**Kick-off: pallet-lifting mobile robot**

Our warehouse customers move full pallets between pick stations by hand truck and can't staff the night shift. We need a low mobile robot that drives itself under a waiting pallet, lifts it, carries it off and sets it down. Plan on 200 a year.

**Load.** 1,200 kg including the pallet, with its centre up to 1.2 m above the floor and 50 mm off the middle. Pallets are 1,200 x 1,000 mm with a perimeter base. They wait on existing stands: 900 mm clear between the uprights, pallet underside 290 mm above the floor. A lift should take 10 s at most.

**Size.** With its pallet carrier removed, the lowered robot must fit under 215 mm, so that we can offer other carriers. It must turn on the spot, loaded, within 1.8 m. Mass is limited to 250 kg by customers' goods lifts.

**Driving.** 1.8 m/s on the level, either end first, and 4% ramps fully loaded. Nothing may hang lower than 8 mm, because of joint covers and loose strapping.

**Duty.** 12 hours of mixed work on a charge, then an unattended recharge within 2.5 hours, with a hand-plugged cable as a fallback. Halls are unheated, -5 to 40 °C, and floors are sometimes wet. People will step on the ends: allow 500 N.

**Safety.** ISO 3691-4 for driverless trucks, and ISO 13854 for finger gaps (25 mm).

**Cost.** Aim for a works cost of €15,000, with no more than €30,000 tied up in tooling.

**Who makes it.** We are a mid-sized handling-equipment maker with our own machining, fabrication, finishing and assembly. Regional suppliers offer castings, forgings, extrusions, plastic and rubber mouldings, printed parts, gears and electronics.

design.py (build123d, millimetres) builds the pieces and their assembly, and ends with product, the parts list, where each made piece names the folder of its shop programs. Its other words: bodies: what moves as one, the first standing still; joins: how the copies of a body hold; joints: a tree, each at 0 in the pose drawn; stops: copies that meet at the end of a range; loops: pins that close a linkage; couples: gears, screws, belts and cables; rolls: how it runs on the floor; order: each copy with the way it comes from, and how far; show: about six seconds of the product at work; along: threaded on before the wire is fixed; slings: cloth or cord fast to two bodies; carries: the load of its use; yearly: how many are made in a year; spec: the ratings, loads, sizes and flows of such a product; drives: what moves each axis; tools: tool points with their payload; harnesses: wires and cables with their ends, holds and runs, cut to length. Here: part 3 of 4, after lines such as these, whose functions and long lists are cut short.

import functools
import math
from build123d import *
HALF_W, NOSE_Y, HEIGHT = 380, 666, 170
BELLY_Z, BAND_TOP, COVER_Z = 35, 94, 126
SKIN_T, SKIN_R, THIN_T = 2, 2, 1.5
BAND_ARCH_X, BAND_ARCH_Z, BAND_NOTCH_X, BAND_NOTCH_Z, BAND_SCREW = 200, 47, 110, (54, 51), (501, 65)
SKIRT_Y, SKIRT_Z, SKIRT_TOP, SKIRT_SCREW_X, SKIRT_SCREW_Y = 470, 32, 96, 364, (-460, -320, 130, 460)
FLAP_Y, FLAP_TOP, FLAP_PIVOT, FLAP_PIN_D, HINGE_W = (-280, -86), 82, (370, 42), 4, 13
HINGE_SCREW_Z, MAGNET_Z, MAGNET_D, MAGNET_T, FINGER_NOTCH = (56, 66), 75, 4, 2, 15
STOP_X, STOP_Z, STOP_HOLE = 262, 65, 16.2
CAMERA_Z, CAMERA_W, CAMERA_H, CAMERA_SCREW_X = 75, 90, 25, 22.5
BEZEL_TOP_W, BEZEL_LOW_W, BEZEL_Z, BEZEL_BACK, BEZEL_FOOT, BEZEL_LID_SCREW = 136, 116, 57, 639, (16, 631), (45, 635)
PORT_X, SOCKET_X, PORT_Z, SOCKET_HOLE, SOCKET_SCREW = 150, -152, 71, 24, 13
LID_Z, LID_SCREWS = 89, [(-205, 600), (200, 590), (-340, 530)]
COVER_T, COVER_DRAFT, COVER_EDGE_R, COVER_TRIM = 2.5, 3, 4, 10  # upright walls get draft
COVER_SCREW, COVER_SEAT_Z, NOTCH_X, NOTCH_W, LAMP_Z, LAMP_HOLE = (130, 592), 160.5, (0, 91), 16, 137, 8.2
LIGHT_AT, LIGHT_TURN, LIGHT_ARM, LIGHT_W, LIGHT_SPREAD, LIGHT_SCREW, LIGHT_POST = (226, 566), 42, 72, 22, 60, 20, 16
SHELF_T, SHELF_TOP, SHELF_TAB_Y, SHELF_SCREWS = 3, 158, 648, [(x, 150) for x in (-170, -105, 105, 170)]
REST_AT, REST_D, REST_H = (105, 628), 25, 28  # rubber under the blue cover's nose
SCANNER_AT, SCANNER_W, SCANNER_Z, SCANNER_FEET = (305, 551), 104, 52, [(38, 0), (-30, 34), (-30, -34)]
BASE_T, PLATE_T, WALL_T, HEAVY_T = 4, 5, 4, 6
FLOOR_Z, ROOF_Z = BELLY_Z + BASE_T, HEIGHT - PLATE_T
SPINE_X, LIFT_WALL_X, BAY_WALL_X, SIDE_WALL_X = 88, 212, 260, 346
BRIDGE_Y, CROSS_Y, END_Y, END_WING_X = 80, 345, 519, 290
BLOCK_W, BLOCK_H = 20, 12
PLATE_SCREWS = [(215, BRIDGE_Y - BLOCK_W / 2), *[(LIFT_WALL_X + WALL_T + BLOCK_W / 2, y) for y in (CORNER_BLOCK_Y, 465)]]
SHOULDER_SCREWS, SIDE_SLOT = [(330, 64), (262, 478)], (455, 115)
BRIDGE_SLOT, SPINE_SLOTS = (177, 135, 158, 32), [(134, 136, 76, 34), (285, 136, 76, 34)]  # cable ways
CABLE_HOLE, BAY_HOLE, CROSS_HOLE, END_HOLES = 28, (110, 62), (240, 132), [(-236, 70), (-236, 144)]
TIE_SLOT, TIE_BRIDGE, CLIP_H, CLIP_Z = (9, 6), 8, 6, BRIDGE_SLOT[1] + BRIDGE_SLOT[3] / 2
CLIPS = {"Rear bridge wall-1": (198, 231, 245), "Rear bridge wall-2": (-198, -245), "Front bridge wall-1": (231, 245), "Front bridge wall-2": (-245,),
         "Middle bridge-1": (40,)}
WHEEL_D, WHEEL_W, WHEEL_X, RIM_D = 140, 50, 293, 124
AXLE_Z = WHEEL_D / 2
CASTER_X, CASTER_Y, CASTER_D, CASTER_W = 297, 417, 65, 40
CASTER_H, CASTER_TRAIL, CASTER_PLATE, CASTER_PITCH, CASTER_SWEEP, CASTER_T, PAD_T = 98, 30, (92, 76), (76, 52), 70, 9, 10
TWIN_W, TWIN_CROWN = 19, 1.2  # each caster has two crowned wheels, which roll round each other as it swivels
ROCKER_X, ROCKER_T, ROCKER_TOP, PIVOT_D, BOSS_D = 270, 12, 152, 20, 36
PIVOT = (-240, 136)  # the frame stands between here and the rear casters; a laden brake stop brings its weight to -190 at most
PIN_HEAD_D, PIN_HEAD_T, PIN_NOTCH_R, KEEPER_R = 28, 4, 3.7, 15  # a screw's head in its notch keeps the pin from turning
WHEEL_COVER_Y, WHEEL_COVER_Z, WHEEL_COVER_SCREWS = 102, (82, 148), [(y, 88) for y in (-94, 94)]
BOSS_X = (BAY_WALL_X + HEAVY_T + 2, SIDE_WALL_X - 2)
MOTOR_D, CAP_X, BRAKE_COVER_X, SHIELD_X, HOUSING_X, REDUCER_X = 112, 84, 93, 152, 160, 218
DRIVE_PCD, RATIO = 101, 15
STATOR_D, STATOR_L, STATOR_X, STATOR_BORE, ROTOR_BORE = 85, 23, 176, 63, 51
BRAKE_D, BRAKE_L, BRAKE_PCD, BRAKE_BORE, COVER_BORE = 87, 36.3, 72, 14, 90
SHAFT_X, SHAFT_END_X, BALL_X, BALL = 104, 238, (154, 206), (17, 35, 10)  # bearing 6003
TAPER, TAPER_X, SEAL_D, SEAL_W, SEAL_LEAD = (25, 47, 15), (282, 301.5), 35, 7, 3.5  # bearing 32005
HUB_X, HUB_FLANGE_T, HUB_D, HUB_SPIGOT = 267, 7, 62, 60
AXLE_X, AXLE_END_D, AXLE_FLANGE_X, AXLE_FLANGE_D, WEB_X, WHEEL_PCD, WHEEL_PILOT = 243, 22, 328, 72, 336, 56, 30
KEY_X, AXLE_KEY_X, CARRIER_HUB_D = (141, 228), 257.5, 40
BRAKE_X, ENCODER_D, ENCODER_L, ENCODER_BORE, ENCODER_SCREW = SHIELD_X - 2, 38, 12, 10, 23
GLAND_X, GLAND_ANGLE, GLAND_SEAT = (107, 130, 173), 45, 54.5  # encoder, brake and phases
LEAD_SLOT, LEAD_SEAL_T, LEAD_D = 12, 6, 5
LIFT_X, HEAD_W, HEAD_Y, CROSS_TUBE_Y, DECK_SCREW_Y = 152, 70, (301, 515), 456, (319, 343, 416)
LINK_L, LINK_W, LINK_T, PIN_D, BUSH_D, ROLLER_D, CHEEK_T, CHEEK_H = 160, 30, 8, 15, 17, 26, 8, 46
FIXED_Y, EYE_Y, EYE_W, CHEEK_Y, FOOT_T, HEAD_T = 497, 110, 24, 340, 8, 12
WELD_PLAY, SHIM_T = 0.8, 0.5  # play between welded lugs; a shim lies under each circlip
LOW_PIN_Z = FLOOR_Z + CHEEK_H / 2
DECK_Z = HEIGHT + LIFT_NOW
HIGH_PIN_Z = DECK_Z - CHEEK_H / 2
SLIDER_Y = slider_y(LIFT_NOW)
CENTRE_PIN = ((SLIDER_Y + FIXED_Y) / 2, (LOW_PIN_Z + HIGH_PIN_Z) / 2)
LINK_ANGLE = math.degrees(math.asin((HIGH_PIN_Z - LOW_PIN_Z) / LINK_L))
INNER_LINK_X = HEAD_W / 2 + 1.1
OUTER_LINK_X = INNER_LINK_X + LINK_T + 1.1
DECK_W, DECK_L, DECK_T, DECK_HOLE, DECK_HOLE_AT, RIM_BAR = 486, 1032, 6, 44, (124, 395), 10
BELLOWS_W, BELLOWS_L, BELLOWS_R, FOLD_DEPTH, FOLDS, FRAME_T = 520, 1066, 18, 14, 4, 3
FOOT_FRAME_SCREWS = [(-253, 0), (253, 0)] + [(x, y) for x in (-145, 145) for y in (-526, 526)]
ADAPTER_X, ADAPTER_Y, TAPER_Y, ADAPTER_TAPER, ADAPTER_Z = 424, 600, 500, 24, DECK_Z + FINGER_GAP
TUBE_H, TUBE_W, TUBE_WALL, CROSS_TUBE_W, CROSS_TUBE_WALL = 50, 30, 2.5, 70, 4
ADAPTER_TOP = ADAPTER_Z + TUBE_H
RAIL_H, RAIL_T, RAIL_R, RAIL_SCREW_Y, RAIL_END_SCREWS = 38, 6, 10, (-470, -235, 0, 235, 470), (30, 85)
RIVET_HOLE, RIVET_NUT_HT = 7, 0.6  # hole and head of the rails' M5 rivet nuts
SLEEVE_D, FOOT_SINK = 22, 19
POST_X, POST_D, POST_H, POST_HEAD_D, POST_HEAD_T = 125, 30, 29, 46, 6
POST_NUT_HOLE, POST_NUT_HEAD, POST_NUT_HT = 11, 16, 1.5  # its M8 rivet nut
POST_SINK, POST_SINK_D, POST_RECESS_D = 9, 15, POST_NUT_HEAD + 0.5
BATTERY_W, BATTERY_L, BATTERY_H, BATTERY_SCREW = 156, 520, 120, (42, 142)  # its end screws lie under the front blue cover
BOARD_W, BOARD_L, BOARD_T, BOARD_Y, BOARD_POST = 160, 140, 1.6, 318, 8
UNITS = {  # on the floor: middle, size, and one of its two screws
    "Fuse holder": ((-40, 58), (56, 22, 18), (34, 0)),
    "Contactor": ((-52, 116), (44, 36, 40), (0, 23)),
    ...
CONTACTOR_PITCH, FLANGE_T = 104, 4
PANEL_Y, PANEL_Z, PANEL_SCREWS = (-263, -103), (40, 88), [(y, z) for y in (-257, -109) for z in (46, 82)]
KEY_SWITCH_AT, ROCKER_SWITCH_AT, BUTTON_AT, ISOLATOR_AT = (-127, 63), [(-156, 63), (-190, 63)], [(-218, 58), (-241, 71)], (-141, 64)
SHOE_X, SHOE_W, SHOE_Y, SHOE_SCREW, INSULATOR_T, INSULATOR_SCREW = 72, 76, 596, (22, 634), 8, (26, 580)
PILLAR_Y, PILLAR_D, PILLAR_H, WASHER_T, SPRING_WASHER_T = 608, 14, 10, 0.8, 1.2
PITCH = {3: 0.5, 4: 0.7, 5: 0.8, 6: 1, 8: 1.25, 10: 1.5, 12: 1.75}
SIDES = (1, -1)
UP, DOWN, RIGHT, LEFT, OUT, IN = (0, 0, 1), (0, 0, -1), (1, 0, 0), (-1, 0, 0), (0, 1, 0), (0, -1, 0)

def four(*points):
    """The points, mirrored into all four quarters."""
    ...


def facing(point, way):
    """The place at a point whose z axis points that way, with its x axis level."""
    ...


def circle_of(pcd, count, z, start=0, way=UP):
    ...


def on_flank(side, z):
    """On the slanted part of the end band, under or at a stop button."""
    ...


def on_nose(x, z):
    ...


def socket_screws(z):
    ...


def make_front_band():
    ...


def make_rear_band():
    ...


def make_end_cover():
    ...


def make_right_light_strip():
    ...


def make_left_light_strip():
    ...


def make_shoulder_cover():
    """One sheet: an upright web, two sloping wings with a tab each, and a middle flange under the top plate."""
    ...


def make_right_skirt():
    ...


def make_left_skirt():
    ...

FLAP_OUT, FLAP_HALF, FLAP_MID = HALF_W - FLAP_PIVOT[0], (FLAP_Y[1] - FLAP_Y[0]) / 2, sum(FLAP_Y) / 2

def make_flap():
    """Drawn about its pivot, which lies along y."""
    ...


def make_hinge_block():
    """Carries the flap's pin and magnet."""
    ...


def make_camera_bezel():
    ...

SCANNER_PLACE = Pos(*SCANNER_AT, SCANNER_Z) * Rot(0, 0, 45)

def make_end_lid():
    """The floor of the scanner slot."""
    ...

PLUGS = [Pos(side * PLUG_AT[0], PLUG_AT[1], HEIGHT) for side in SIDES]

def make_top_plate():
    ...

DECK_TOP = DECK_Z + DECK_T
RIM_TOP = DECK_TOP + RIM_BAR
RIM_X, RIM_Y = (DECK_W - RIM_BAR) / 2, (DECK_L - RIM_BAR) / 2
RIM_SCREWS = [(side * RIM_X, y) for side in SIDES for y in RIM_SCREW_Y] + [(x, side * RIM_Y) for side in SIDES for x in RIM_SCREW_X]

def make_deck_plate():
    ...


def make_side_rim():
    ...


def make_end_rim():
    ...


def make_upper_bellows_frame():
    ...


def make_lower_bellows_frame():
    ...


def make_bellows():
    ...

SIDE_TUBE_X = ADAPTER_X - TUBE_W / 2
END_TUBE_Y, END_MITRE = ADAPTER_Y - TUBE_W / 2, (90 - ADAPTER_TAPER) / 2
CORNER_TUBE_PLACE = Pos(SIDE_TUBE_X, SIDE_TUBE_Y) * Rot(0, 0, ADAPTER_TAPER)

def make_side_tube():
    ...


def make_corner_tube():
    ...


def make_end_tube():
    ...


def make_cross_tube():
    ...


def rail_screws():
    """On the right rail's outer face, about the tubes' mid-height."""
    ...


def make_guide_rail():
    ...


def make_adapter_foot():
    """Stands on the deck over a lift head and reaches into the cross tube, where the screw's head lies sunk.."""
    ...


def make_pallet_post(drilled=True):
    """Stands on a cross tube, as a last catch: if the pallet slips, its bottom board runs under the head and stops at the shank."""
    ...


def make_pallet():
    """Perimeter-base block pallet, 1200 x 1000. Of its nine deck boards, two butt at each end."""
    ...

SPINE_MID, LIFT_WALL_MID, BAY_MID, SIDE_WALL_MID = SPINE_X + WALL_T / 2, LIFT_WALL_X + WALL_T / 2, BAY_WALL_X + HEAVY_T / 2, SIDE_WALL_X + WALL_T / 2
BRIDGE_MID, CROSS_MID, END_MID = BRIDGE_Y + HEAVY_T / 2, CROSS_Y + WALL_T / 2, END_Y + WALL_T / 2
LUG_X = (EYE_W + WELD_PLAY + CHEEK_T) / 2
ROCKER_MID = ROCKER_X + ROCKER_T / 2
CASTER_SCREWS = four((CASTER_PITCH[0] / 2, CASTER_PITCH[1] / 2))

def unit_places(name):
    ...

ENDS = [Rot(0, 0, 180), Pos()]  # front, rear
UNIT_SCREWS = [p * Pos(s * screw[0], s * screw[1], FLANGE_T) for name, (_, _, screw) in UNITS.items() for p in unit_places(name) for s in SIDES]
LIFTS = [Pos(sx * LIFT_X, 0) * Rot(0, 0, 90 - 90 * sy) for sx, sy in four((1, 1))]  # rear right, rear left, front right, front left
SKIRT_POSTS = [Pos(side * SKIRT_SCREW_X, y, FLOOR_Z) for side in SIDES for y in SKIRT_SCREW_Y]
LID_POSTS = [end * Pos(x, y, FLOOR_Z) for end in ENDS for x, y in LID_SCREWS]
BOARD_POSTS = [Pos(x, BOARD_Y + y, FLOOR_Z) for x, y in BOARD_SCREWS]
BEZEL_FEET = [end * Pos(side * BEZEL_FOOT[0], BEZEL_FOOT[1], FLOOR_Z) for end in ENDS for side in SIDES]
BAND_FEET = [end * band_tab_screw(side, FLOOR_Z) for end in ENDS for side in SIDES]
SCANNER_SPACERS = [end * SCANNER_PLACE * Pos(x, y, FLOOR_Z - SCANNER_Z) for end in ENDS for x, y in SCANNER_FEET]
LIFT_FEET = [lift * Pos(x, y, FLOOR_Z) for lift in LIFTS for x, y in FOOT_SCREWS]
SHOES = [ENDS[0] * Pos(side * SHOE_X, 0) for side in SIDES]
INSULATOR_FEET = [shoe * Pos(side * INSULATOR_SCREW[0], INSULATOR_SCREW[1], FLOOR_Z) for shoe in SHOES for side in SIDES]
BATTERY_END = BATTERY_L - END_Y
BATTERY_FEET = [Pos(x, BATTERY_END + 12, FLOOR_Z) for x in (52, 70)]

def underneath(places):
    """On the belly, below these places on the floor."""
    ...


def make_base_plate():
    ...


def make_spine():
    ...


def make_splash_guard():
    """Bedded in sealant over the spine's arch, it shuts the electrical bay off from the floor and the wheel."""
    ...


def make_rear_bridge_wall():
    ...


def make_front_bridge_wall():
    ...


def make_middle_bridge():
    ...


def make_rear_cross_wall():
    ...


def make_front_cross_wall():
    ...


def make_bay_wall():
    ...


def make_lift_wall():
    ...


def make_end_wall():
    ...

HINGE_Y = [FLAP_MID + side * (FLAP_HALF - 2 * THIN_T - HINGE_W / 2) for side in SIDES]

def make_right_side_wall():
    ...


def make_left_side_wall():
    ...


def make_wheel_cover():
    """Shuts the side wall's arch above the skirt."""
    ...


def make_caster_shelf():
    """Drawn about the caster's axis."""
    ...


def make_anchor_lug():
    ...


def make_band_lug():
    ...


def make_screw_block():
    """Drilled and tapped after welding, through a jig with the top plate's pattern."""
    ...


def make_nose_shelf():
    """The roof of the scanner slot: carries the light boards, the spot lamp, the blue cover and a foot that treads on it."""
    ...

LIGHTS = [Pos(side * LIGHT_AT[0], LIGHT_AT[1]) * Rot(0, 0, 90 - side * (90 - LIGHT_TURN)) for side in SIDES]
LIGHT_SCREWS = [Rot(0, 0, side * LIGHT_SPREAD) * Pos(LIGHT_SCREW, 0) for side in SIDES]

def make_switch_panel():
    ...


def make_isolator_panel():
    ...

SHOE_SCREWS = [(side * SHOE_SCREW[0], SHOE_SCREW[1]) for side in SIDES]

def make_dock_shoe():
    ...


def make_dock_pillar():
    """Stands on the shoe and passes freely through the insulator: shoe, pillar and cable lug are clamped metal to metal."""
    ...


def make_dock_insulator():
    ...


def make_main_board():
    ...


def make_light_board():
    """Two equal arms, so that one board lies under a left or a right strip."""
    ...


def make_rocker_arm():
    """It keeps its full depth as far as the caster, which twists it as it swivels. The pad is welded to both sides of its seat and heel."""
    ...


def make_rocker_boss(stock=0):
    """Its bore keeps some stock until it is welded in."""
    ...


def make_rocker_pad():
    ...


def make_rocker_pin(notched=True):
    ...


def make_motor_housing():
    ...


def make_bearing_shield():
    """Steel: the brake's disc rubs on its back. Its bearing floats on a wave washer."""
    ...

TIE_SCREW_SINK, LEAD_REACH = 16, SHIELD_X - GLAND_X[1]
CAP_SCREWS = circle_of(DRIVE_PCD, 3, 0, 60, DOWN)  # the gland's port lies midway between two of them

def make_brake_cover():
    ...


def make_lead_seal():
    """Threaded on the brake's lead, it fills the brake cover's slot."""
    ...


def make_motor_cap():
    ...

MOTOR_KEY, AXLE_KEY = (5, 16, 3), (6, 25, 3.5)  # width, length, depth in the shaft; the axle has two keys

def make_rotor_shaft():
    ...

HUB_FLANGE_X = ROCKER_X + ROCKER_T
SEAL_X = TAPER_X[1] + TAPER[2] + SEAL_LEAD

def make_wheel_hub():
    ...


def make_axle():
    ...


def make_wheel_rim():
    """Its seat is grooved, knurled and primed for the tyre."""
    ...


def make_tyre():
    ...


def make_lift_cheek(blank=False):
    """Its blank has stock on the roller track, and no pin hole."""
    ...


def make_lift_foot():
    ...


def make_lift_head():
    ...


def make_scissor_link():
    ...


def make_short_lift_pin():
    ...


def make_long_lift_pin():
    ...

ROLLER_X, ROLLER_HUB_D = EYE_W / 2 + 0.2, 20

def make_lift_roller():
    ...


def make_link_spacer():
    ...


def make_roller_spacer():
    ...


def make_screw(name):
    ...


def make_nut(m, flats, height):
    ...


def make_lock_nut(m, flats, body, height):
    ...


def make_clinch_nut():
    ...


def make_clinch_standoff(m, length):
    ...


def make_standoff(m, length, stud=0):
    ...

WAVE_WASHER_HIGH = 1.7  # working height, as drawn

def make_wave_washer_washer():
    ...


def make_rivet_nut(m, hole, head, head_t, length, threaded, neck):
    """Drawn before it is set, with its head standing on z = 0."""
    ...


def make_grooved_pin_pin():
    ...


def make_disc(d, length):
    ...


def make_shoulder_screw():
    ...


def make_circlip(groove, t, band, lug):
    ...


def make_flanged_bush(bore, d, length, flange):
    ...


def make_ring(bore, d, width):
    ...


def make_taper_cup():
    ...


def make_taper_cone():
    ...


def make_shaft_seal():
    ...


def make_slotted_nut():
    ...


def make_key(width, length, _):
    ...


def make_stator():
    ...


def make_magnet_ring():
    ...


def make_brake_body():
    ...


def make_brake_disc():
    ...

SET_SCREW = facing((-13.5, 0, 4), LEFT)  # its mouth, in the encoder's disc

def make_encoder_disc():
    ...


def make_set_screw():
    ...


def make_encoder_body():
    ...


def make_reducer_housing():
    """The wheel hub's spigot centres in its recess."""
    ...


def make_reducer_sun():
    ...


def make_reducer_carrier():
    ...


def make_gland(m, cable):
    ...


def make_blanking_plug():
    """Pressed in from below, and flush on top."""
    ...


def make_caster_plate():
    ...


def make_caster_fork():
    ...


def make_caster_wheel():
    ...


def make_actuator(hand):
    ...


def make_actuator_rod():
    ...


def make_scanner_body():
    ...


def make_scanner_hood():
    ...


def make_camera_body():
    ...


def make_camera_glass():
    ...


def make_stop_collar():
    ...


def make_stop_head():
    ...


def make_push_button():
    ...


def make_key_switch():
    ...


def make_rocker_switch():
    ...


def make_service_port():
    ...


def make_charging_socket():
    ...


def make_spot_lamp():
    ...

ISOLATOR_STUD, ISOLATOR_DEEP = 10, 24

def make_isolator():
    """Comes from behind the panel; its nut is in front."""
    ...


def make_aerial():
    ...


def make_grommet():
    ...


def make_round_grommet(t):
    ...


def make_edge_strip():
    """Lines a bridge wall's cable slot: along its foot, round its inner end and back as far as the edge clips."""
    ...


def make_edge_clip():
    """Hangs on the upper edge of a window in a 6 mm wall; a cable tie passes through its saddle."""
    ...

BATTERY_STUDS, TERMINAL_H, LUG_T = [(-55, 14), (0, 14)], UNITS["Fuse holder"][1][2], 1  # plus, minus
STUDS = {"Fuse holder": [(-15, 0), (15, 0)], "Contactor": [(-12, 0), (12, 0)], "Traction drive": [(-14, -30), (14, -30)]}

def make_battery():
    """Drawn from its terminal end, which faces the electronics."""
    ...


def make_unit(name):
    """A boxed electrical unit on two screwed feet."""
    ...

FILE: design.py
# ---------------------------------------------------------------- where each copy stands

FLIP, HERE = Rot(180, 0, 0), [Pos()]
FLANKS = [Pos(), Rot(0, 0, 180)]  # right, left
MOTORS = [Plane(origin=(0, 0, AXLE_Z), x_dir=(0, math.cos(math.radians(GLAND_ANGLE)), math.sin(math.radians(GLAND_ANGLE))), z_dir=(s, 0, 0)).location
          for s in SIDES]
CASTERS = [Pos(x, y) for x, y in four((CASTER_X, CASTER_Y))]
LOW_FIXED, LOW_SLIDER, HIGH_FIXED, HIGH_SLIDER = (FIXED_Y, LOW_PIN_Z), (SLIDER_Y, LOW_PIN_Z), (FIXED_Y, HIGH_PIN_Z), (SLIDER_Y, HIGH_PIN_Z)
WALL_FACE, ADAPTER = SIDE_WALL_X + WALL_T, Pos(0, 0, ADAPTER_Z + TUBE_H / 2)
BRAKE_BACK = BRAKE_X - BRAKE_L
STOPS = [end * on_flank(side, STOP_Z) for end in ENDS for side in SIDES]
CAMERAS = [end * facing((0, NOSE_Y + 2 - CAMERA_H, CAMERA_Z), OUT) for end in ENDS]
LIGHT_BOARDS = [end * light * Pos(0, 0, COVER_Z + LIGHT_POST) for end in ENDS for light in LIGHTS]
LAMPS = [end * facing((0, SHELF_TAB_Y, LAMP_Z), OUT) for end in ENDS]
SOCKET, PORT = ENDS[0] * on_nose(SOCKET_X, PORT_Z), ENDS[0] * on_nose(PORT_X, PORT_Z)
ISOLATOR = facing((WALL_FACE + SKIN_T, *ISOLATOR_AT), RIGHT)
POSTS = [Pos(x, y, ADAPTER_TOP) for x, y in four((POST_X, CROSS_TUBE_Y))]
AERIALS = [Pos(x, 626, COVER_Z + SHELF_T) for x in (-70, -36, 36)]


def each(places, *inner):
    return [p * q for p in places for q in inner]


def raised(places, z):
    return each(places, Pos(0, 0, z))


def lengthwise(x):
    return [Pos(sx * x, 0) * Rot(0, 0, 90 - 90 * sy) for sx, sy in four((1, 1))]


def crosswise(y):
    return each([Pos(0, y)], *FLANKS)


def on_drive(x, *inner):
    return each(raised(MOTORS, x), *inner or HERE)


def key_on(d, key):
    return Plane(origin=(d / 2 - key[2], 0, 0), x_dir=UP, z_dir=RIGHT).location


def on_pins(x, *pins, way=1):
    """In every lift, on both ends of these pins, x from the middle and pointing outward."""
    return each(LIFTS, *[facing((side * x, *pin), (side * way, 0, 0)) for pin in pins for side in SIDES])


def on_sides(x, *spots):
    return [facing((side * x, y, z), (side, 0, 0)) for side in SIDES for y, z in spots]


def on_panel(*spots):
    return [facing((-WALL_FACE - SKIN_T, y, z), LEFT) for y, z in spots]


def flat(z, points):
    return [Pos(x, y, z) for x, y in points]


AT = {
    "Base plate": HERE, "Spine": [Pos(s * SPINE_MID, 0) for s in SIDES], "Middle bridge": [Pos(0, BRIDGE_MID)],
    "Rear bridge wall": crosswise(BRIDGE_MID), "Front bridge wall": crosswise(-BRIDGE_MID), "Rear cross wall": crosswise(CROSS_MID),
    "Front cross wall": crosswise(-CROSS_MID),
    "Bay wall": lengthwise(BAY_MID), "Lift wall": lengthwise(LIFT_WALL_MID), "End wall": each(ENDS, Pos(0, END_MID)),
    "Right side wall": [Pos(SIDE_WALL_MID, 0)], "Left side wall": [Pos(-SIDE_WALL_MID, 0)],
    "Caster shelf": [Pos(s * CASTER_X, CASTER_Y, CASTER_H + PAD_T / 2) * Rot(0, 90 - 90 * s, 0) for s in SIDES],
    "Anchor lug": each(LIFTS, *[Pos(s * LUG_X, 0) for s in SIDES]), "Band lug": lengthwise(HALF_W - SKIN_T - HEAVY_T / 2),
    "Screw block": flat(ROOF_Z - BLOCK_H / 2, four(*PLATE_SCREWS)),

    "Rocker arm": [Pos(s * ROCKER_MID, 0) for s in SIDES], "Rocker boss": on_sides(BOSS_X[0], PIVOT), "Rocker pad": raised(CASTERS[2:], CASTER_H),
    "Rocker bush": each(on_sides(BOSS_X[0], PIVOT), FLIP, Pos(0, 0, BOSS_X[1] - BOSS_X[0])),
    "Rocker pin": on_sides(WALL_FACE, PIVOT), "Rocker circlip": each(on_sides(BAY_WALL_X - SHIM_T - 0.15, PIVOT), FLIP),
    "Splash guard": FLANKS, "Wheel cover": each(FLANKS, Pos(WALL_FACE, 0)), "Wheel cover screw": on_sides(WALL_FACE + SKIN_T, *WHEEL_COVER_SCREWS),
    "Motor housing": on_drive(HOUSING_X), "Stator": on_drive(STATOR_X), "Magnet ring": on_drive(STATOR_X), "Rotor shaft": on_drive(SHAFT_X),
    "Ball bearing outer ring": on_drive(0, *[Pos(0, 0, x) for x in BALL_X]), "Ball bearing inner ring": on_drive(0, *[Pos(0, 0, x) for x in BALL_X]),
    "Motor key": on_drive(0, *[Pos(0, 0, x) * key_on(BRAKE_BORE, MOTOR_KEY) for x in KEY_X]), "Bearing shield": on_drive(SHIELD_X),
    "Wave washer": on_drive(BALL_X[0] - WAVE_WASHER_HIGH),
    "Brake body": on_drive(BRAKE_X), "Brake disc": on_drive(BRAKE_X), "Brake screw": on_drive(BRAKE_BACK, *circle_of(BRAKE_PCD, 3, 0, 60, DOWN)),
    "Encoder body": on_drive(BRAKE_BACK), "Encoder disc": on_drive(SHAFT_X), "Set screw": on_drive(SHAFT_X, SET_SCREW * Pos(0, 0, -2.5)),
    "Encoder screw": on_drive(BRAKE_BACK - 2, *circle_of(2 * ENCODER_SCREW, 2, 0, 90, DOWN)),
    "Brake cover": on_drive(BRAKE_COVER_X), "Tie screw": on_drive(BRAKE_COVER_X, *circle_of(DRIVE_PCD, 4, TIE_SCREW_SINK, 45, DOWN)),
    "Motor cap": on_drive(CAP_X), "Cap screw": on_drive(CAP_X, *CAP_SCREWS),
    "Signal gland": on_drive(GLAND_X[0], facing((GLAND_SEAT, 0, 0), RIGHT)), "Lead seal": on_drive(GLAND_X[1], facing((GLAND_SEAT + 1 - LEAD_SEAL_T, 0, 0), RIGHT)),
    "Power gland": on_drive(GLAND_X[2], facing((GLAND_SEAT, 0, 0), RIGHT)),
    "Reducer housing": on_drive(REDUCER_X), "Reducer sun": on_drive(REDUCER_X), "Reducer carrier": on_drive(REDUCER_X),
    "Wheel hub": on_drive(HUB_X), "Hub screw": on_drive(HUB_FLANGE_X, *circle_of(DRIVE_PCD, 6, HUB_FLANGE_T)),
    **dict.fromkeys(("Taper bearing cup", "Taper bearing cone"), on_drive(0, Pos(0, 0, TAPER_X[1]), Pos(0, 0, TAPER_X[0] + TAPER[2]) * FLIP)),
    "Shaft seal": on_drive(SEAL_X), "Axle": on_drive(AXLE_X), "Axle nut": on_drive(TAPER_X[0], FLIP),
    "Axle key": on_drive(AXLE_KEY_X, *each(FLANKS, key_on(AXLE_END_D, AXLE_KEY))),
    "Wheel rim": on_drive(WHEEL_X), "Tyre": on_drive(WHEEL_X), "Wheel screw": on_drive(WHEEL_X, *circle_of(WHEEL_PCD, 6, WHEEL_W - 1)),
    "Caster plate": CASTERS, "Caster fork": CASTERS,
    "Caster wheel": each(CASTERS, *[facing((s * (CASTER_W - TWIN_W) / 2, CASTER_TRAIL, CASTER_D / 2), RIGHT) for s in SIDES]),
    "Caster screw": each(CASTERS, *each(flat(CASTER_H - CASTER_T, CASTER_SCREWS), FLIP)),

    "Lift foot": raised(LIFTS, FLOOR_Z), "Lift head": raised(LIFTS, DECK_Z),
    "Lift cheek": each(LIFTS, *[Pos(s * (HEAD_W - CHEEK_T) / 2, 0, z) for z in (LOW_PIN_Z, HIGH_PIN_Z) for s in SIDES]),
    "Scissor link": each(LIFTS, *[facing((s * x, *CENTRE_PIN), (s, 0, 0)) * Rot(0, 0, s * lean * LINK_ANGLE) for x,
                                  lean in ((INNER_LINK_X, 1), (OUTER_LINK_X, -1)) for s in SIDES]),
    "Short lift pin": each(LIFTS, *[facing((0, *pin), RIGHT) for pin in (LOW_SLIDER, HIGH_FIXED)]),
    "Long lift pin": each(LIFTS, *[facing((0, *pin), RIGHT) for pin in (LOW_FIXED, CENTRE_PIN, HIGH_SLIDER)]),
    "Inner circlip": on_pins(INNER_LINK_X + LINK_T + SHIM_T + 0.15, LOW_SLIDER, HIGH_FIXED),
    "Outer circlip": on_pins(OUTER_LINK_X + LINK_T + SHIM_T + 0.15, LOW_FIXED, CENTRE_PIN, HIGH_SLIDER),
    "Lift roller": on_pins(ROLLER_X, LOW_SLIDER, HIGH_SLIDER), "Link spacer": on_pins(HEAD_W / 2 + 0.1, LOW_FIXED, HIGH_SLIDER),
    "Roller spacer": each(LIFTS, facing((-EYE_W / 2, *HIGH_SLIDER), RIGHT)),
    "Right hand actuator": LIFTS[::3], "Left hand actuator": LIFTS[1:3],
    "Actuator rod": each(LIFTS[::3], Pos(0, *LOW_SLIDER)), "Left hand actuator rod": each(LIFTS[1:3], Pos(0, *LOW_SLIDER)),
    "Anchor bolt": [facing((x - math.copysign(20 - WELD_PLAY / 2, x), y, LOW_PIN_Z), (x, 0, 0)) for x, y in four((LIFT_X, EYE_Y))],
    "Foot screw": underneath(LIFT_FEET),

    "Battery": [Pos(0, BATTERY_END, FLOOR_Z)], **{name: unit_places(name) for name in UNITS}, "Unit screw": UNIT_SCREWS + raised(BATTERY_FEET, FLANGE_T),
    "Battery screw": [facing((s * BATTERY_SCREW[0], -END_Y - WALL_T, BATTERY_SCREW[1]), IN) for s in SIDES],
    "Board standoff": BOARD_POSTS, "Main board": [Pos(0, BOARD_Y, FLOOR_Z + BOARD_POST)], "Board screw": raised(BOARD_POSTS, BOARD_POST + BOARD_T),
    "Scanner body": each(ENDS, SCANNER_PLACE), "Scanner hood": each(ENDS, SCANNER_PLACE), "Scanner spacer": SCANNER_SPACERS,
    "Scanner screw": underneath(SCANNER_SPACERS), "Standoff screw": underneath(SKIRT_POSTS + LID_POSTS),
    "Camera bezel": ENDS, "Camera body": CAMERAS, "Camera glass": CAMERAS, "Bezel screw": raised(BEZEL_FEET, 4),
    "Camera screw": each(ENDS, *[facing((s * CAMERA_SCREW_X, BEZEL_BACK, CAMERA_Z), IN) for s in SIDES]),
    "Dock insulator": raised(SHOES, FLOOR_Z), "Dock shoe": raised(SHOES, BELLY_Z), "Insulator screw": raised(INSULATOR_FEET, INSULATOR_T),
    "Shoe screw": each(each(SHOES, *flat(BELLY_Z, SHOE_SCREWS)), FLIP), "Shoe washer": each(SHOES, *flat(FLOOR_Z + INSULATOR_T, SHOE_SCREWS)),
    "Dock pillar": each(SHOES, Pos(0, PILLAR_Y, FLOOR_Z)), "Dock screw": each(SHOES, facing((0, PILLAR_Y, BELLY_Z), DOWN)),
    "Front band": ENDS[:1], "Rear band": ENDS[1:],

    "Band tab screw": raised(BAND_FEET, SKIN_T), "Band screw": on_sides(HALF_W, BAND_SCREW, (-BAND_SCREW[0], BAND_SCREW[1])),
    "Stop button collar": STOPS, "Stop button head": STOPS, "Stop button nut": each(raised(STOPS, -SKIN_T), FLIP),
    "Charging socket": [SOCKET], "Socket screw": each([SOCKET], *socket_screws(2)), "Socket nut": each(each([SOCKET], *socket_screws(-SKIN_T - 0.05)), FLIP),
    "Service port": [PORT],
    "Nose shelf": ENDS, "Shelf screw": each(ENDS, *[facing((x, END_Y + WALL_T + SHELF_T, z), OUT) for x, z in SHELF_SCREWS]),
    "Cover standoff": flat(COVER_Z, [(s * COVER_SCREW[0], e * COVER_SCREW[1]) for e in (-1, 1) for s in SIDES]),
    "Light standoff": each(raised(LIGHT_BOARDS, -LIGHT_POST), *LIGHT_SCREWS), "Light board": LIGHT_BOARDS,
    "Light screw": each(raised(LIGHT_BOARDS, BOARD_T), *LIGHT_SCREWS),
    "Spot lamp": LAMPS, "Lamp nut": each(raised(LAMPS, -SHELF_T), FLIP), "Aerial": AERIALS,
    "Cover rest": each(ENDS, *[Pos(s * REST_AT[0], REST_AT[1], COVER_Z + SHELF_T) for s in SIDES]),
    "Switch panel": [Pos(-WALL_FACE - SKIN_T / 2, 0)], "Isolator panel": [Pos(WALL_FACE + SKIN_T / 2, 0)],
    "Panel screw": on_sides(WALL_FACE + SKIN_T, *PANEL_SCREWS),
    "Key switch": on_panel(KEY_SWITCH_AT), "Rocker switch": on_panel(*ROCKER_SWITCH_AT), "Push button": on_panel(*BUTTON_AT),
    "Switch nut": each(raised(on_panel(KEY_SWITCH_AT, *BUTTON_AT), -SKIN_T), FLIP), "Isolator": [ISOLATOR], "Isolator nut": [ISOLATOR],
    "Edge clip": [Pos(x, -BRIDGE_MID if "Front" in plate else BRIDGE_MID, CLIP_Z) for plate, row in CLIPS.items() for x in row],
    "Wall grommet": each(ENDS, facing((-CROSS_HOLE[0], CROSS_MID, CROSS_HOLE[1]), IN), *[facing((x, END_MID, z), OUT) for x, z in END_HOLES]),
    "Bay grommet": on_sides(BAY_MID, (-BAY_HOLE[0], BAY_HOLE[1])),
    "Grommet": on_sides(SPINE_MID, *[slot[:2] for slot in SPINE_SLOTS]), "Edge strip": crosswise(BRIDGE_MID) + crosswise(-BRIDGE_MID),

    "Lid standoff": LID_POSTS, "End lid": ENDS, "Lid screw": raised(LID_POSTS, LID_Z + SKIN_T - FLOOR_Z),
    "Bezel lid screw": each(ENDS, *[Pos(s * BEZEL_LID_SCREW[0], BEZEL_LID_SCREW[1], LID_Z + SKIN_T) for s in SIDES]),
    "Hinge block": [Pos(0, y) * flank * Pos(FLAP_PIVOT[0], 0, FLAP_PIVOT[1]) for flank in FLANKS for y in HINGE_Y],
    "Hinge screw": on_sides(WALL_FACE + 16, *[(y, z) for y in HINGE_Y for z in HINGE_SCREW_Z]),
    "Magnet": on_sides(HALF_W - THIN_T - MAGNET_T, *[(y, MAGNET_Z) for y in HINGE_Y]),
    "Flap": [Pos(0, FLAP_MID) * flank * Pos(FLAP_PIVOT[0], 0, FLAP_PIVOT[1]) for flank in FLANKS],
    "Flap pin": [facing((s * FLAP_PIVOT[0], FLAP_MID + k * (FLAP_HALF + 0.5), FLAP_PIVOT[1]), (0, k, 0)) for s in SIDES for k in SIDES],
    "Skirt standoff": SKIRT_POSTS, "Right skirt": HERE, "Left skirt": HERE, "Skirt screw": raised(SKIRT_POSTS, SKIRT_TOP - FLOOR_Z),
    "Top plate": HERE, "Blanking plug": PLUGS, "Shoulder cover": FLANKS, "Clinch nut": each(flat(ROOF_Z - SKIN_T, four(*SHOULDER_SCREWS)), FLIP),
    "Shoulder cover screw": flat(HEIGHT, four(*SHOULDER_SCREWS)), "Plate screw": flat(HEIGHT, four(*PLATE_SCREWS)),
    "End cover": ENDS, "Right light strip": ENDS, "Left light strip": ENDS, "Cover screw": flat(COVER_SEAT_Z, four(COVER_SCREW)),

    "Lower bellows frame": [Pos(0, 0, HEIGHT)], "Frame screw": flat(HEIGHT + FRAME_T, FOOT_FRAME_SCREWS), "Bellows": [Pos(0, 0, HEIGHT + FRAME_T)],
    "Deck plate": [Pos(0, 0, DECK_Z)], "Deck screw": flat(DECK_TOP, four(*[(LIFT_X, y) for y in DECK_SCREW_Y])),
    "Side rim": each(FLANKS, Pos(RIM_X, 0, DECK_TOP + RIM_BAR / 2) * Rot(0, 0, 90)), "End rim": each(ENDS, Pos(0, RIM_Y, DECK_TOP + RIM_BAR / 2)),
    "Upper bellows frame": [Pos(0, 0, RIM_TOP)], "Rim screw": flat(RIM_TOP + FRAME_T, RIM_SCREWS),
    "Post nut": POSTS, "Pallet post": POSTS, "Post screw": raised(POSTS, POST_H - POST_SINK),
    "Side tube": each([ADAPTER], *each(FLANKS, Pos(SIDE_TUBE_X, 0))), "End tube": each([ADAPTER], *each(ENDS, Pos(0, END_TUBE_Y) * Rot(0, 0, 90))),
    "Corner tube": each([ADAPTER], *each(each(FLANKS, Pos(), FLIP), CORNER_TUBE_PLACE)),
    "Cross tube": [ADAPTER * Pos(0, s * CROSS_TUBE_Y) * Rot(0, 0, 90) for s in SIDES],
    "Adapter foot": flat(DECK_TOP, four((LIFT_X, CROSS_TUBE_Y))), "Adapter screw": flat(ADAPTER_TOP - FOOT_SINK, four((LIFT_X, CROSS_TUBE_Y))),
    "Guide rail": each([ADAPTER], *FLANKS), "Rail screw": each([ADAPTER], *each(FLANKS, *rail_screws())), "Pallet": [Pos(0, 0, ADAPTER_TOP)],
}
AT["Link bush"] = each(AT["Scissor link"], *[Pos(k * LINK_L / 2, 0) * FLIP for k in (-1, 0, 1)])
STUD_SEATS = [*each([ISOLATOR], *[Pos(0, side * ISOLATOR_STUD, -ISOLATOR_DEEP) * FLIP for side in SIDES]),
              *each(AT["Battery"], *flat(TERMINAL_H, BATTERY_STUDS)),
              *[seat for name, studs in STUDS.items() for seat in each(AT[name], *flat(UNITS[name][1][2], studs))]]
AT["Terminal nut"] = [seat * Pos(0, 0, LUG_T * (2 if seat is STUD_SEATS[-2] else 1)) for seat in STUD_SEATS]  # the drive's minus stud takes two lugs
AT["Rocker shim"], AT["Lift shim"] = (raised(rings, -SHIM_T) for rings in (AT["Rocker circlip"], AT["Inner circlip"] + AT["Outer circlip"]))
AT["Keeper screw"] = each(AT["Rocker pin"], Pos(KEEPER_R, 0))
AT["Rivet nut"] = raised(AT["Rail screw"], -RAIL_T - RIVET_NUT_HT)
AT["Shoe nut"], AT["Dock washer"] = raised(AT["Shoe washer"], WASHER_T), raised(AT["Dock pillar"], PILLAR_H + LUG_T)
AT["Dock nut"] = raised(AT["Dock washer"], SPRING_WASHER_T)
AT["Anchor nut"] = each(raised(AT["Anchor bolt"], -WELD_PLAY), FLIP)

SCREWS = {  # all that go into metal are set with medium-strength thread lock
    "Brake screw": "ISO4762 M4x45", "Encoder screw": "ISO4762 M3x8", "Tie screw": "ISO4762 M5x120", "Cap screw": "ISO10642 M4x16",
    "Hub screw": "ISO10642 M6x30",
    "Wheel screw": "ISO10642 M6x14", "Keeper screw": "ISO4762 M4x4", "Caster screw": "ISO4762 M8x18", "Foot screw": "ISO7380 M8x12",
    "Unit screw": "ISO4762 M4x8", "Battery screw": "ISO4762 M5x12",
    "Board screw": "ISO7380 M3x6", "Scanner screw": "ISO10642 M5x25", "Standoff screw": "ISO10642 M5x12", "Bezel screw": "ISO4762 M4x8",
    "Camera screw": "ISO4762 M3x8", "Insulator screw": "ISO7380 M4x12",
    "Shoe screw": "ISO10642 M4x20", "Band screw": "ISO7380 M5x10", "Band tab screw": "ISO7380 M4x6", "Socket screw": "ISO7380 M3x8",
    "Shelf screw": "ISO4762 M4x8", "Light screw": "ISO7380 M3x6", "Dock screw": "ISO10642 M5x25", "Wheel cover screw": "ISO7380 M4x6",
    "Panel screw": "ISO7380 M3x6", "Lid screw": "ISO7380 M5x10", "Bezel lid screw": "TAPPING 3.5x13", "Hinge screw": "ISO4762 M4x20",
    "Skirt screw": "ISO7380 M5x10",
    "Shoulder cover screw": "ISO10642 M5x12", "Plate screw": "ISO10642 M6x16", "Cover screw": "ISO7380 M4x12", "Frame screw": "ISO10642 M3x8",
    "Deck screw": "ISO10642 M6x16",
    "Rim screw": "ISO10642 M3x18", "Post screw": "ISO4762 M8x40", "Adapter screw": "ISO4762 M12x70", "Rail screw": "ISO10642 M5x20",
}


def placed(name, piece=None):
    piece = piece or make_screw(SCREWS[name])
    return [place * piece for place in AT[name]]


if __name__ == "__main__":
    assembly = Compound(children=[
        *placed("Base plate", make_base_plate()),  # Base plate
        *placed("Spine", make_spine()),  # Spine
        *placed("Middle bridge", make_middle_bridge()),  # Middle bridge
        *placed("Rear bridge wall", make_rear_bridge_wall()),  # Rear bridge wall
        *placed("Front bridge wall", make_front_bridge_wall()),  # Front bridge wall
        *placed("Rear cross wall", make_rear_cross_wall()),  # Rear cross wall
        *placed("Front cross wall", make_front_cross_wall()),  # Front cross wall
        *placed("Bay wall", make_bay_wall()),  # Bay wall
        *placed("Lift wall", make_lift_wall()),  # Lift wall
        *placed("End wall", make_end_wall()),  # End wall
        *placed("Right side wall", make_right_side_wall()),  # Right side wall
        *placed("Left side wall", make_left_side_wall()),  # Left side wall
        *placed("Caster shelf", make_caster_shelf()),  # Caster shelf
        *placed("Anchor lug", make_anchor_lug()),  # Anchor lug
        *placed("Band lug", make_band_lug()),  # Band lug
        *placed("Screw block", make_screw_block()),  # Screw block
        *placed("Rocker arm", make_rocker_arm()),  # Rocker arm
        *placed("Rocker boss", make_rocker_boss()),  # Rocker boss
        *placed("Rocker pad", make_rocker_pad()),  # Rocker pad
        *placed("Rocker bush", make_flanged_bush(PIVOT_D, PIVOT_D + 3, 21.5, 30)),  # Rocker bush
        *placed("Rocker pin", make_rocker_pin()),  # Rocker pin
        *placed("Rocker circlip", make_circlip(19, 1.2, 2.6, 4)),  # Rocker circlip
        *placed("Splash guard", make_splash_guard()),  # Splash guard
        *placed("Wheel cover", make_wheel_cover()),  # Wheel cover
        *placed("Wheel cover screw"),  # Wheel cover screw
        *placed("Motor housing", make_motor_housing()),  # Motor housing
        *placed("Stator", make_stator()),  # Stator
        *placed("Magnet ring", make_magnet_ring()),  # Magnet ring
        *placed("Rotor shaft", make_rotor_shaft()),  # Rotor shaft
        *placed("Ball bearing outer ring", make_ring(23.2, BALL[1], BALL[2])),  # Ball bearing outer ring
        *placed("Ball bearing inner ring", make_ring(BALL[0], 22.8, BALL[2])),  # Ball bearing inner ring
        *placed("Motor key", make_key(*MOTOR_KEY)),  # Motor key
        *placed("Bearing shield", make_bearing_shield()),  # Bearing shield
        *placed("Wave washer", make_wave_washer_washer()),  # Wave washer
        *placed("Brake body", make_brake_body()),  # Brake body
        *placed("Brake disc", make_brake_disc()),  # Brake disc
        *placed("Brake screw"),  # Brake screw
        *placed("Encoder body", make_encoder_body()),  # Encoder body
        *placed("Encoder disc", make_encoder_disc()),  # Encoder disc
        *placed("Set screw", make_set_screw()),  # Set screw
        *placed("Encoder screw"),  # Encoder screw
        *placed("Brake cover", make_brake_cover()),  # Brake cover
        *placed("Tie screw"),  # Tie screw
        *placed("Motor cap", make_motor_cap()),  # Motor cap
        *placed("Cap screw"),  # Cap screw
        *placed("Signal gland", make_gland(12, 5)),  # Signal gland
        *placed("Lead seal", make_lead_seal()),  # Lead seal
        *placed("Power gland", make_gland(16, 9)),  # Power gland
        *placed("Reducer housing", make_reducer_housing()),  # Reducer housing
        *placed("Reducer sun", make_reducer_sun()),  # Reducer sun
        *placed("Reducer carrier", make_reducer_carrier()),  # Reducer carrier
        *placed("Wheel hub", make_wheel_hub()),  # Wheel hub
        *placed("Hub screw"),  # Hub screw
        *placed("Taper bearing cup", make_taper_cup()),  # Taper bearing cup
        *placed("Taper bearing cone", make_taper_cone()),  # Taper bearing cone
        *placed("Shaft seal", make_shaft_seal()),  # Shaft seal
        *placed("Axle", make_axle()),  # Axle
        *placed("Axle nut", make_slotted_nut()),  # Axle nut
        *placed("Axle key", make_key(*AXLE_KEY)),  # Axle key
        *placed("Wheel rim", make_wheel_rim()),  # Wheel rim
        *placed("Tyre", make_tyre()),  # Tyre
        *placed("Wheel screw"),  # Wheel screw
        *placed("Caster plate", make_caster_plate()),  # Caster plate
        *placed("Caster fork", make_caster_fork()),  # Caster fork
        *placed("Caster wheel", make_caster_wheel()),  # Caster wheel
        *placed("Caster screw"),  # Caster screw
        *placed("Lift foot", make_lift_foot()),  # Lift foot
        *placed("Lift head", make_lift_head()),  # Lift head
        *placed("Lift cheek", make_lift_cheek()),  # Lift cheek
        *placed("Scissor link", make_scissor_link()),  # Scissor link
        *placed("Short lift pin", make_short_lift_pin()),  # Short lift pin
        *placed("Long lift pin", make_long_lift_pin()),  # Long lift pin
        *placed("Inner circlip", make_circlip(14.3, 1, 2.2, 3.6)),  # Inner circlip
        *placed("Outer circlip", make_circlip(14.3, 1, 2.2, 3.6)),  # Outer circlip
        *placed("Lift roller", make_lift_roller()),  # Lift roller
        *placed("Link spacer", make_link_spacer()),  # Link spacer
        *placed("Roller spacer", make_roller_spacer()),  # Roller spacer
        *placed("Right hand actuator", make_actuator(1)),  # Right hand actuator
        *placed("Left hand actuator", make_actuator(-1)),  # Left hand actuator
        *placed("Actuator rod", make_actuator_rod()),  # Actuator rod
        *placed("Left hand actuator rod", make_actuator_rod()),  # Left hand actuator rod
        *placed("Anchor bolt", make_shoulder_screw()),  # Anchor bolt
        *placed("Foot screw"),  # Foot screw
        *placed("Battery", make_battery()),  # Battery
        *placed("Fuse holder", make_unit("Fuse holder")),  # Fuse holder
        *placed("Contactor", make_unit("Contactor")),  # Contactor
        *placed("Traction drive", make_unit("Traction drive")),  # Traction drive
        *placed("Computer", make_unit("Computer")),  # Computer
        *placed("Safety controller", make_unit("Safety controller")),  # Safety controller
        *placed("Inertial sensor", make_unit("Inertial sensor")),  # Inertial sensor
        *placed("Unit screw"),  # Unit screw
        *placed("Battery screw"),  # Battery screw
        *placed("Board standoff", make_standoff(3, BOARD_POST, stud=6)),  # Board standoff
        *placed("Main board", make_main_board()),  # Main board
        *placed("Board screw"),  # Board screw
        *placed("Scanner body", make_scanner_body()),  # Scanner body
        *placed("Scanner hood", make_scanner_hood()),  # Scanner hood
        *placed("Scanner spacer", make_ring(5.3, 12, SCANNER_Z - FLOOR_Z)),  # Scanner spacer
        *placed("Scanner screw"),  # Scanner screw
        *placed("Standoff screw"),  # Standoff screw
        *placed("Camera bezel", make_camera_bezel()),  # Camera bezel
        *placed("Camera body", make_camera_body()),  # Camera body
        *placed("Camera glass", make_camera_glass()),  # Camera glass
        *placed("Bezel screw"),  # Bezel screw
        *placed("Camera screw"),  # Camera screw
        *placed("Dock insulator", make_dock_insulator()),  # Dock insulator
        *placed("Dock shoe", make_dock_shoe()),  # Dock shoe
        *placed("Insulator screw"),  # Insulator screw
        *placed("Shoe screw"),  # Shoe screw
        *placed("Shoe washer", make_ring(4.3, 9, WASHER_T)),  # Shoe washer
        *placed("Shoe nut", make_lock_nut(4, 7, 3.2, 5)),  # Shoe nut
        *placed("Dock pillar", make_dock_pillar()),  # Dock pillar
        *placed("Dock screw"),  # Dock screw
        *placed("Dock washer", make_ring(5.3, 11, SPRING_WASHER_T)),  # Dock washer
        *placed("Front band", make_front_band()),  # Front band
        *placed("Rear band", make_rear_band()),  # Rear band
        *placed("Band tab screw"),  # Band tab screw
        *placed("Band screw"),  # Band screw
        *placed("Stop button collar", make_stop_collar()),  # Stop button collar
        *placed("Stop button head", make_stop_head()),  # Stop button head
        *placed("Stop button nut", make_ring(16, 20, 4)),  # Stop button nut
        *placed("Charging socket", make_charging_socket()),  # Charging socket
        *placed("Socket screw"),  # Socket screw
        *placed("Socket nut", make_nut(3, 5.5, 2.4)),  # Socket nut
        *placed("Service port", make_service_port()),  # Service port
        *placed("Nose shelf", make_nose_shelf()),  # Nose shelf
        *placed("Shelf screw"),  # Shelf screw
        *placed("Cover standoff", make_clinch_standoff(4, COVER_SEAT_Z - COVER_T - COVER_Z)),  # Cover standoff
        *placed("Light standoff", make_clinch_standoff(3, LIGHT_POST)),  # Light standoff
        *placed("Light board", make_light_board()),  # Light board
        *placed("Light screw"),  # Light screw
        *placed("Spot lamp", make_spot_lamp()),  # Spot lamp
        *placed("Lamp nut", make_ring(8, 11, 3)),  # Lamp nut
        *placed("Aerial", make_aerial()),  # Aerial
        *placed("Cover rest", make_disc(REST_D, REST_H)),  # Cover rest
        *placed("Switch panel", make_switch_panel()),  # Switch panel
        *placed("Isolator panel", make_isolator_panel()),  # Isolator panel
        *placed("Panel screw"),  # Panel screw
        *placed("Key switch", make_key_switch()),  # Key switch
        *placed("Rocker switch", make_rocker_switch()),  # Rocker switch
        *placed("Push button", make_push_button()),  # Push button
        *placed("Switch nut", make_ring(16, 19, 4)),  # Switch nut
        *placed("Isolator", make_isolator()),  # Isolator
        *placed("Isolator nut", make_ring(22, 28, 5)),  # Isolator nut
        *placed("Edge clip", make_edge_clip()),  # Edge clip
        *placed("Wall grommet", make_round_grommet(WALL_T)),  # Wall grommet
        *placed("Bay grommet", make_round_grommet(HEAVY_T)),  # Bay grommet
        *placed("Grommet", make_grommet()),  # Grommet
        *placed("Edge strip", make_edge_strip()),  # Edge strip
        *placed("Lid standoff", make_standoff(5, LID_Z - FLOOR_Z)),  # Lid standoff
        *placed("End lid", make_end_lid()),  # End lid
        *placed("Lid screw"),  # Lid screw
        *placed("Bezel lid screw"),  # Bezel lid screw
        *placed("Hinge block", make_hinge_block()),  # Hinge block
        *placed("Hinge screw"),  # Hinge screw
        *placed("Magnet", make_disc(MAGNET_D, MAGNET_T)),  # Magnet
        *placed("Flap", make_flap()),  # Flap
        *placed("Flap pin", make_grooved_pin_pin()),  # Flap pin
        *placed("Skirt standoff", make_standoff(5, SKIRT_TOP - SKIN_T - FLOOR_Z)),  # Skirt standoff
        *placed("Right skirt", make_right_skirt()),  # Right skirt
        *placed("Left skirt", make_left_skirt()),  # Left skirt
        *placed("Skirt screw"),  # Skirt screw
        *placed("Top plate", make_top_plate()),  # Top plate
        *placed("Blanking plug", make_blanking_plug()),  # Blanking plug
        *placed("Shoulder cover", make_shoulder_cover()),  # Shoulder cover
        *placed("Clinch nut", make_clinch_nut()),  # Clinch nut
        *placed("Shoulder cover screw"),  # Shoulder cover screw
        *placed("Plate screw"),  # Plate screw
        *placed("End cover", make_end_cover()),  # End cover
        *placed("Right light strip", make_right_light_strip()),  # Right light strip
        *placed("Left light strip", make_left_light_strip()),  # Left light strip
        *placed("Cover screw"),  # Cover screw
        *placed("Lower bellows frame", make_lower_bellows_frame()),  # Lower bellows frame
        *placed("Frame screw"),  # Frame screw
        *placed("Bellows", make_bellows()),  # Bellows
        *placed("Deck plate", make_deck_plate()),  # Deck plate
        *placed("Deck screw"),  # Deck screw
        *placed("Side rim", make_side_rim()),  # Side rim
        *placed("End rim", make_end_rim()),  # End rim
        *placed("Upper bellows frame", make_upper_bellows_frame()),  # Upper bellows frame
        *placed("Rim screw"),  # Rim screw
        *placed("Pallet post", make_pallet_post()),  # Pallet post
        *placed("Post screw"),  # Post screw
        *placed("Side tube", make_side_tube()),  # Side tube
        *placed("End tube", make_end_tube()),  # End tube
        *placed("Corner tube", make_corner_tube()),  # Corner tube
        *placed("Cross tube", make_cross_tube()),  # Cross tube
        *placed("Adapter foot", make_adapter_foot()),  # Adapter foot
        *placed("Adapter screw"),  # Adapter screw
        *placed("Guide rail", make_guide_rail()),  # Guide rail
        *placed("Rail screw"),  # Rail screw
        *placed("Pallet", make_pallet()),  # Pallet
        *placed("Link bush", make_flanged_bush(PIN_D, BUSH_D, 9, 23)),  # Link bush
        *placed("Terminal nut", make_lock_nut(6, 10, 5.2, 7)),  # Terminal nut
        *placed("Rocker shim", make_ring(PIVOT_D + 0.1, 28, SHIM_T)),  # Rocker shim
        *placed("Lift shim", make_ring(PIN_D + 0.1, 21, SHIM_T)),  # Lift shim
        *placed("Keeper screw"),  # Keeper screw
        *placed("Rivet nut", make_rivet_nut(5, RIVET_HOLE, 7.9, RIVET_NUT_HT, length=12.5, threaded=5.5, neck=5.6)),  # Rivet nut
        *placed("Post nut", make_rivet_nut(8, POST_NUT_HOLE, POST_NUT_HEAD, POST_NUT_HT, length=20.5, threaded=8, neck=9)),  # Post nut
        *placed("Dock nut", make_lock_nut(5, 8, 4.7, 6.2)),  # Dock nut
        *placed("Anchor nut", make_lock_nut(10, 16, 8.4, 11.4)),  # Anchor nut
    ])


# ---------------------------------------------------------------- pieces

S355, DC01, ALU, ALU_SHEET, BLACK = "structural steel S355", "steel DC01", "aluminium 6061-T6", "aluminium 5052-H32", "#1e1f21 paint"


def made(material, finish, *names):
    return {name: {"folder": name.lower().replace(" ", "_"), "material": material, "finish": finish} for name in names}


def bought(name, material, finish, grams, *threads, **more):
    return {"bought": name, "material": material, "finish": finish, "grams": grams, **({"threads": list(threads)} if threads else {}), **more}


def thread(d, z0, z1, male=False, pitch=None, place=Pos()):
    return {"male": male, "d": d, "pitch": pitch or PITCH[d], "from": spot(place, 0, 0, z0), "to": spot(place, 0, 0, z1)}


def spot(place, x=0, y=0, z=0):
    return [round(v, 3) for v in (place * Pos(x, y, z)).position]


def heading(place, way=UP):
    return [round(a - b, 6) for a, b in zip((place * Pos(way)).position, place.position)]


def tapped_at(d, depth, places):
    return [thread(d, 0, -depth, place=p) for p in places]


def studs(z, spots, length=12):
    return [thread(6, z, z + length, male=True, place=Pos(*p)) for p in spots]


FRAME = ["Base plate", "Spine", "Middle bridge", "Rear bridge wall", "Front bridge wall", "Anchor lug", "End wall", "Lift wall", "Rear cross wall",
         "Front cross wall",
         "Bay wall", "Caster shelf", "Right side wall", "Left side wall", "Band lug", "Screw block"]
MOTOR = "frameless servo motor 85 x 23, bore 51, 2.4 N m, 6.7 peak, wound for 48 V 4200 rpm 22 A"
BRAKE = "spring-applied brake 4 N m, 24 V 20 W, bore 14, 87 x 36.3"
ENCODER = "two-channel safety encoder 38 x 12, bore 10, 5 V"
REDUCER = "two-stage planetary reducer 15:1, 60 N m, hollow keyed output, grease to -40 C"
TAPER_BEARING = "taper roller bearing 32005, 25 x 47 x 15"
CASTER = "low twin-wheel swivel castor, top plate 92 x 76, two crowned polyurethane wheels 65 x 19, trail 30, 500 kg"
ACTUATOR = "electric linear actuator 48 V 5 A, 10000 N, 9 mm/s, stroke 100, with load brake, encoder, settable end switches and CAN driver with current readout"
RIGHT_ACTUATOR, LEFT_ACTUATOR = (f"{ACTUATOR}, motor on the {hand}" for hand in ("right", "left"))
SCANNER = "safety laser scanner 275 degrees, 24 V 4 W, with an OSSD pair, and fields switched over safe Ethernet (CIP Safety)"
CAMERA = "stereo depth camera 90 x 25 x 25, USB-C"
STOP = "short-body emergency stop, 29 mm mushroom for a 16 mm hole, twist release, 2 NC, 24 V 1 A"
pieces = {
    **made(S355, BLACK, *FRAME, "Top plate", "Rocker arm", "Rocker boss", "Rocker pad", "Side tube", "End tube", "Corner tube", "Cross tube", "Adapter foot",
           "Nose shelf"),
    **made(S355, "zinc steel", "Lift foot", "Lift head", "Lift cheek", "Scissor link", "Wheel hub"),
    **made(DC01, BLACK, "Front band", "Rear band", "Right skirt", "Left skirt", "Flap", "Wheel cover", "Switch panel", "Isolator panel"),
    **made(ALU_SHEET, BLACK, "Shoulder cover", "End lid", "Upper bellows frame", "Lower bellows frame"),
    **made(ALU, BLACK, "Deck plate", "Side rim", "End rim"), **made(ALU_SHEET, "aluminium", "Guide rail"), **made(ALU, "gold anodised", "Pallet post"),
    **made(ALU, "black anodised", "Motor housing", "Brake cover", "Motor cap"),
    **made("steel C45", "blackened steel", "Bearing shield", "Rotor shaft", "Wheel rim"),
    **made("alloy steel 42CrMo4", "blackened steel", "Axle", "Rocker pin"),
    **made("hardened shaft steel", "blackened steel", "Short lift pin", "Long lift pin"),
    **made("phosphor bronze", "bronze", "Lift roller"), **made("acetal (POM)", "white plastic", "Link spacer", "Roller spacer"),
    **made("TPU", "#8a4a28 plastic", "Tyre"),
    **made("rubber EPDM", "black rubber", "Lead seal"),
    **made("ABS", "#2468c4 plastic", "End cover"), **made("resin", "#c8fbff plastic", "Right light strip", "Left light strip"),
    **made("PA12", "black plastic", "Camera bezel", "Hinge block", "Splash guard"), **made("copper", "nickel", "Dock shoe", "Dock pillar"),
    **made("acetal (POM)", "black plastic", "Dock insulator"),
    **made("FR4", "green", "Main board"), **made("FR4", "white", "Light board"),
    **{name: {"bought": size} for name, size in SCREWS.items()}, "Cover screw": {"bought": SCREWS["Cover screw"], "finish": "zinc steel"},
    "Anchor nut": {"bought": "ISO7040 M10"}, "Shoe nut": {"bought": "ISO10511 M4"}, "Dock nut": {"bought": "ISO7040 M5"},
    "Terminal nut": {"bought": "ISO7040 M6"}, "Shoe washer": {"bought": "ISO7089 M4"},
    "Dock washer": bought("conical spring washer DIN 6796 M5, 11 x 1.2", "spring steel", "zinc steel", 0.7),  # pressed flat
    "Socket nut": {"bought": "ISO4032 M3"}, "Clinch nut": {"bought": "CLINCH M5"},
    "Cover standoff": {"bought": "STANDOFF M4x32"}, "Light standoff": {"bought": "STANDOFF M3x16"}, "Magnet": {"bought": f"MAGNET {MAGNET_D}x{MAGNET_T}"},
    "Flap pin": bought("grooved pin 4 x 16, round head, steel, ISO 8746", "mild steel", "zinc steel", 1.998),
    "Wave washer": bought("wave spring washer for bearing 6202, 34.6 x 29 x 0.4, 60 N", "spring steel", "bright steel", 0.878, flexible=True),  # 3.8 free
    "Rivet nut": bought("blind rivet nut M5, reduced head, sheet 0.5-3, steel", "zinc steel", "zinc steel", 1.64, thread(5, -6.4, -11.9)),
    "Post nut": bought("blind rivet nut M8, flat head, sheet 3-5.5, steel", "zinc steel", "zinc steel", 7.31, thread(8, -11, -19)),
    "Ball bearing outer ring": {"bought": "BEARING 6003"}, "Ball bearing inner ring": {"bought": "BEARING 6003"},
    "Anchor bolt": bought("shoulder screw 12 x 40, M10, ISO 7379, 12.9", "alloy steel 12.9", "blackened steel", 58, thread(10, 0, -16, male=True)),
    "Rocker bush": bought("flanged composite bush 20 x 23 x 21.5, flange 30", "steel with bronze and PTFE lining", "tin-plated steel", 19),
    "Link bush": bought("flanged composite bush 15 x 17 x 9, flange 23", "steel with bronze and PTFE lining", "tin-plated steel", 4.8),
    "Rocker circlip": bought("shaft circlip DIN 471 20 x 1.2, groove 19 x 1.3", "spring steel", "blackened spring steel", 1.3, flexible=True),
    **dict.fromkeys(("Inner circlip", "Outer circlip"),
                    bought("shaft circlip DIN 471 15 x 1, groove 14.3 x 1.1", "spring steel", "blackened spring steel", 0.7, flexible=True)),
    "Rocker shim": bought("shim DIN 988 20 x 28 x 0.5", "steel", "bright steel", 1.2),
    "Lift shim": bought("shim DIN 988 15 x 21 x 0.5", "steel", "bright steel", 0.7),
    "Cover rest": bought("self-adhesive rubber buffer 25 x 28", "rubber", "black rubber", 16),
    "Blanking plug": bought("rubber blanking plug for a 20 hole", "rubber", "black rubber", 2.5),
    "Stator": bought(MOTOR, "laminated silicon steel and copper", "copper", 465),
    "Magnet ring": bought(MOTOR, "steel ring with neodymium magnets", "nickel", 191),
    "Brake body": bought(BRAKE, "mild steel S235", "zinc steel", 820, *tapped_at(3, 8, circle_of(2 * ENCODER_SCREW, 2, -BRAKE_L, 90, DOWN))),
    "Brake disc": bought(BRAKE, "steel hub, aluminium disc with linings", "black", 80),
    "Encoder body": bought(ENCODER, "PBT", "black plastic", 25), "Encoder disc": bought(ENCODER, "aluminium", "aluminium", 11, *tapped_at(3, 8.5, [SET_SCREW])),
    "Set screw": {"bought": "ISO4026 M3x6"},
    "Motor key": bought("parallel key DIN6885 A 5 x 5 x 16, steel C45", "steel C45", "bright steel", 2.9),
    "Axle key": bought("parallel key DIN6885 A 6 x 6 x 25, steel C45", "steel C45", "bright steel", 6.7),
    "Signal gland": bought("brass cable gland M12 x 1.5", "brass", "nickel", 12, thread(12, 0, -6, True, 1.5)),
    "Power gland": bought("brass cable gland M16 x 1.5", "brass", "nickel", 20, thread(16, 0, -6, True, 1.5)),
    "Reducer housing": bought(REDUCER, "steel", "black paint", 1700, *tapped_at(5, 14, circle_of(DRIVE_PCD, 4, 0, 45, DOWN)),
                              *tapped_at(6, 10, circle_of(DRIVE_PCD, 6, ROCKER_X - REDUCER_X))),
    "Reducer sun": bought(REDUCER, "steel", "steel", 65), "Reducer carrier": bought(REDUCER, "steel", "steel", 600),
    "Taper bearing cup": bought(TAPER_BEARING, "bearing steel 100Cr6", "ground steel", 36),
    "Taper bearing cone": bought(TAPER_BEARING, "bearing steel 100Cr6", "ground steel", 76),
    "Shaft seal": bought("rotary shaft seal 35 x 47 x 7, type A, nbr", "rubber NBR", "black rubber", 9),
    "Axle nut": bought("self-locking slotted nut KM5, M25 x 1.5", "steel", "zinc steel", 28, thread(25, 0, 7, pitch=1.5)),
    "Caster plate": bought(CASTER, "steel", "zinc steel", 600),
    "Caster fork": bought(CASTER, "steel", "zinc steel", 480), "Caster wheel": bought(CASTER, "polyurethane on steel", "#8a4a28 plastic", 200),
    **{name: bought(unit, "aluminium and steel", "grey paint", 5200) for name, unit in (("Right hand actuator", RIGHT_ACTUATOR), ("Left hand actuator", LEFT_ACTUATOR))},
    **{name: bought(unit, "stainless steel", "chrome", 600) for name, unit in (("Actuator rod", RIGHT_ACTUATOR), ("Left hand actuator rod", LEFT_ACTUATOR))},
    "Battery": bought("lithium-ion battery pack 48 V 60 Ah in an aluminium case, with protection, 80 A fuse, thermistors, heater, CAN, "
                      "and two switched XT90 charge inlets with a 40 A fuse each", "aluminium", "grey paint", 20000, *studs(TERMINAL_H, BATTERY_STUDS),
                      *tapped_at(5, 10, [facing((s * BATTERY_SCREW[0], -BATTERY_L, BATTERY_SCREW[1] - FLOOR_Z), IN) for s in SIDES])),
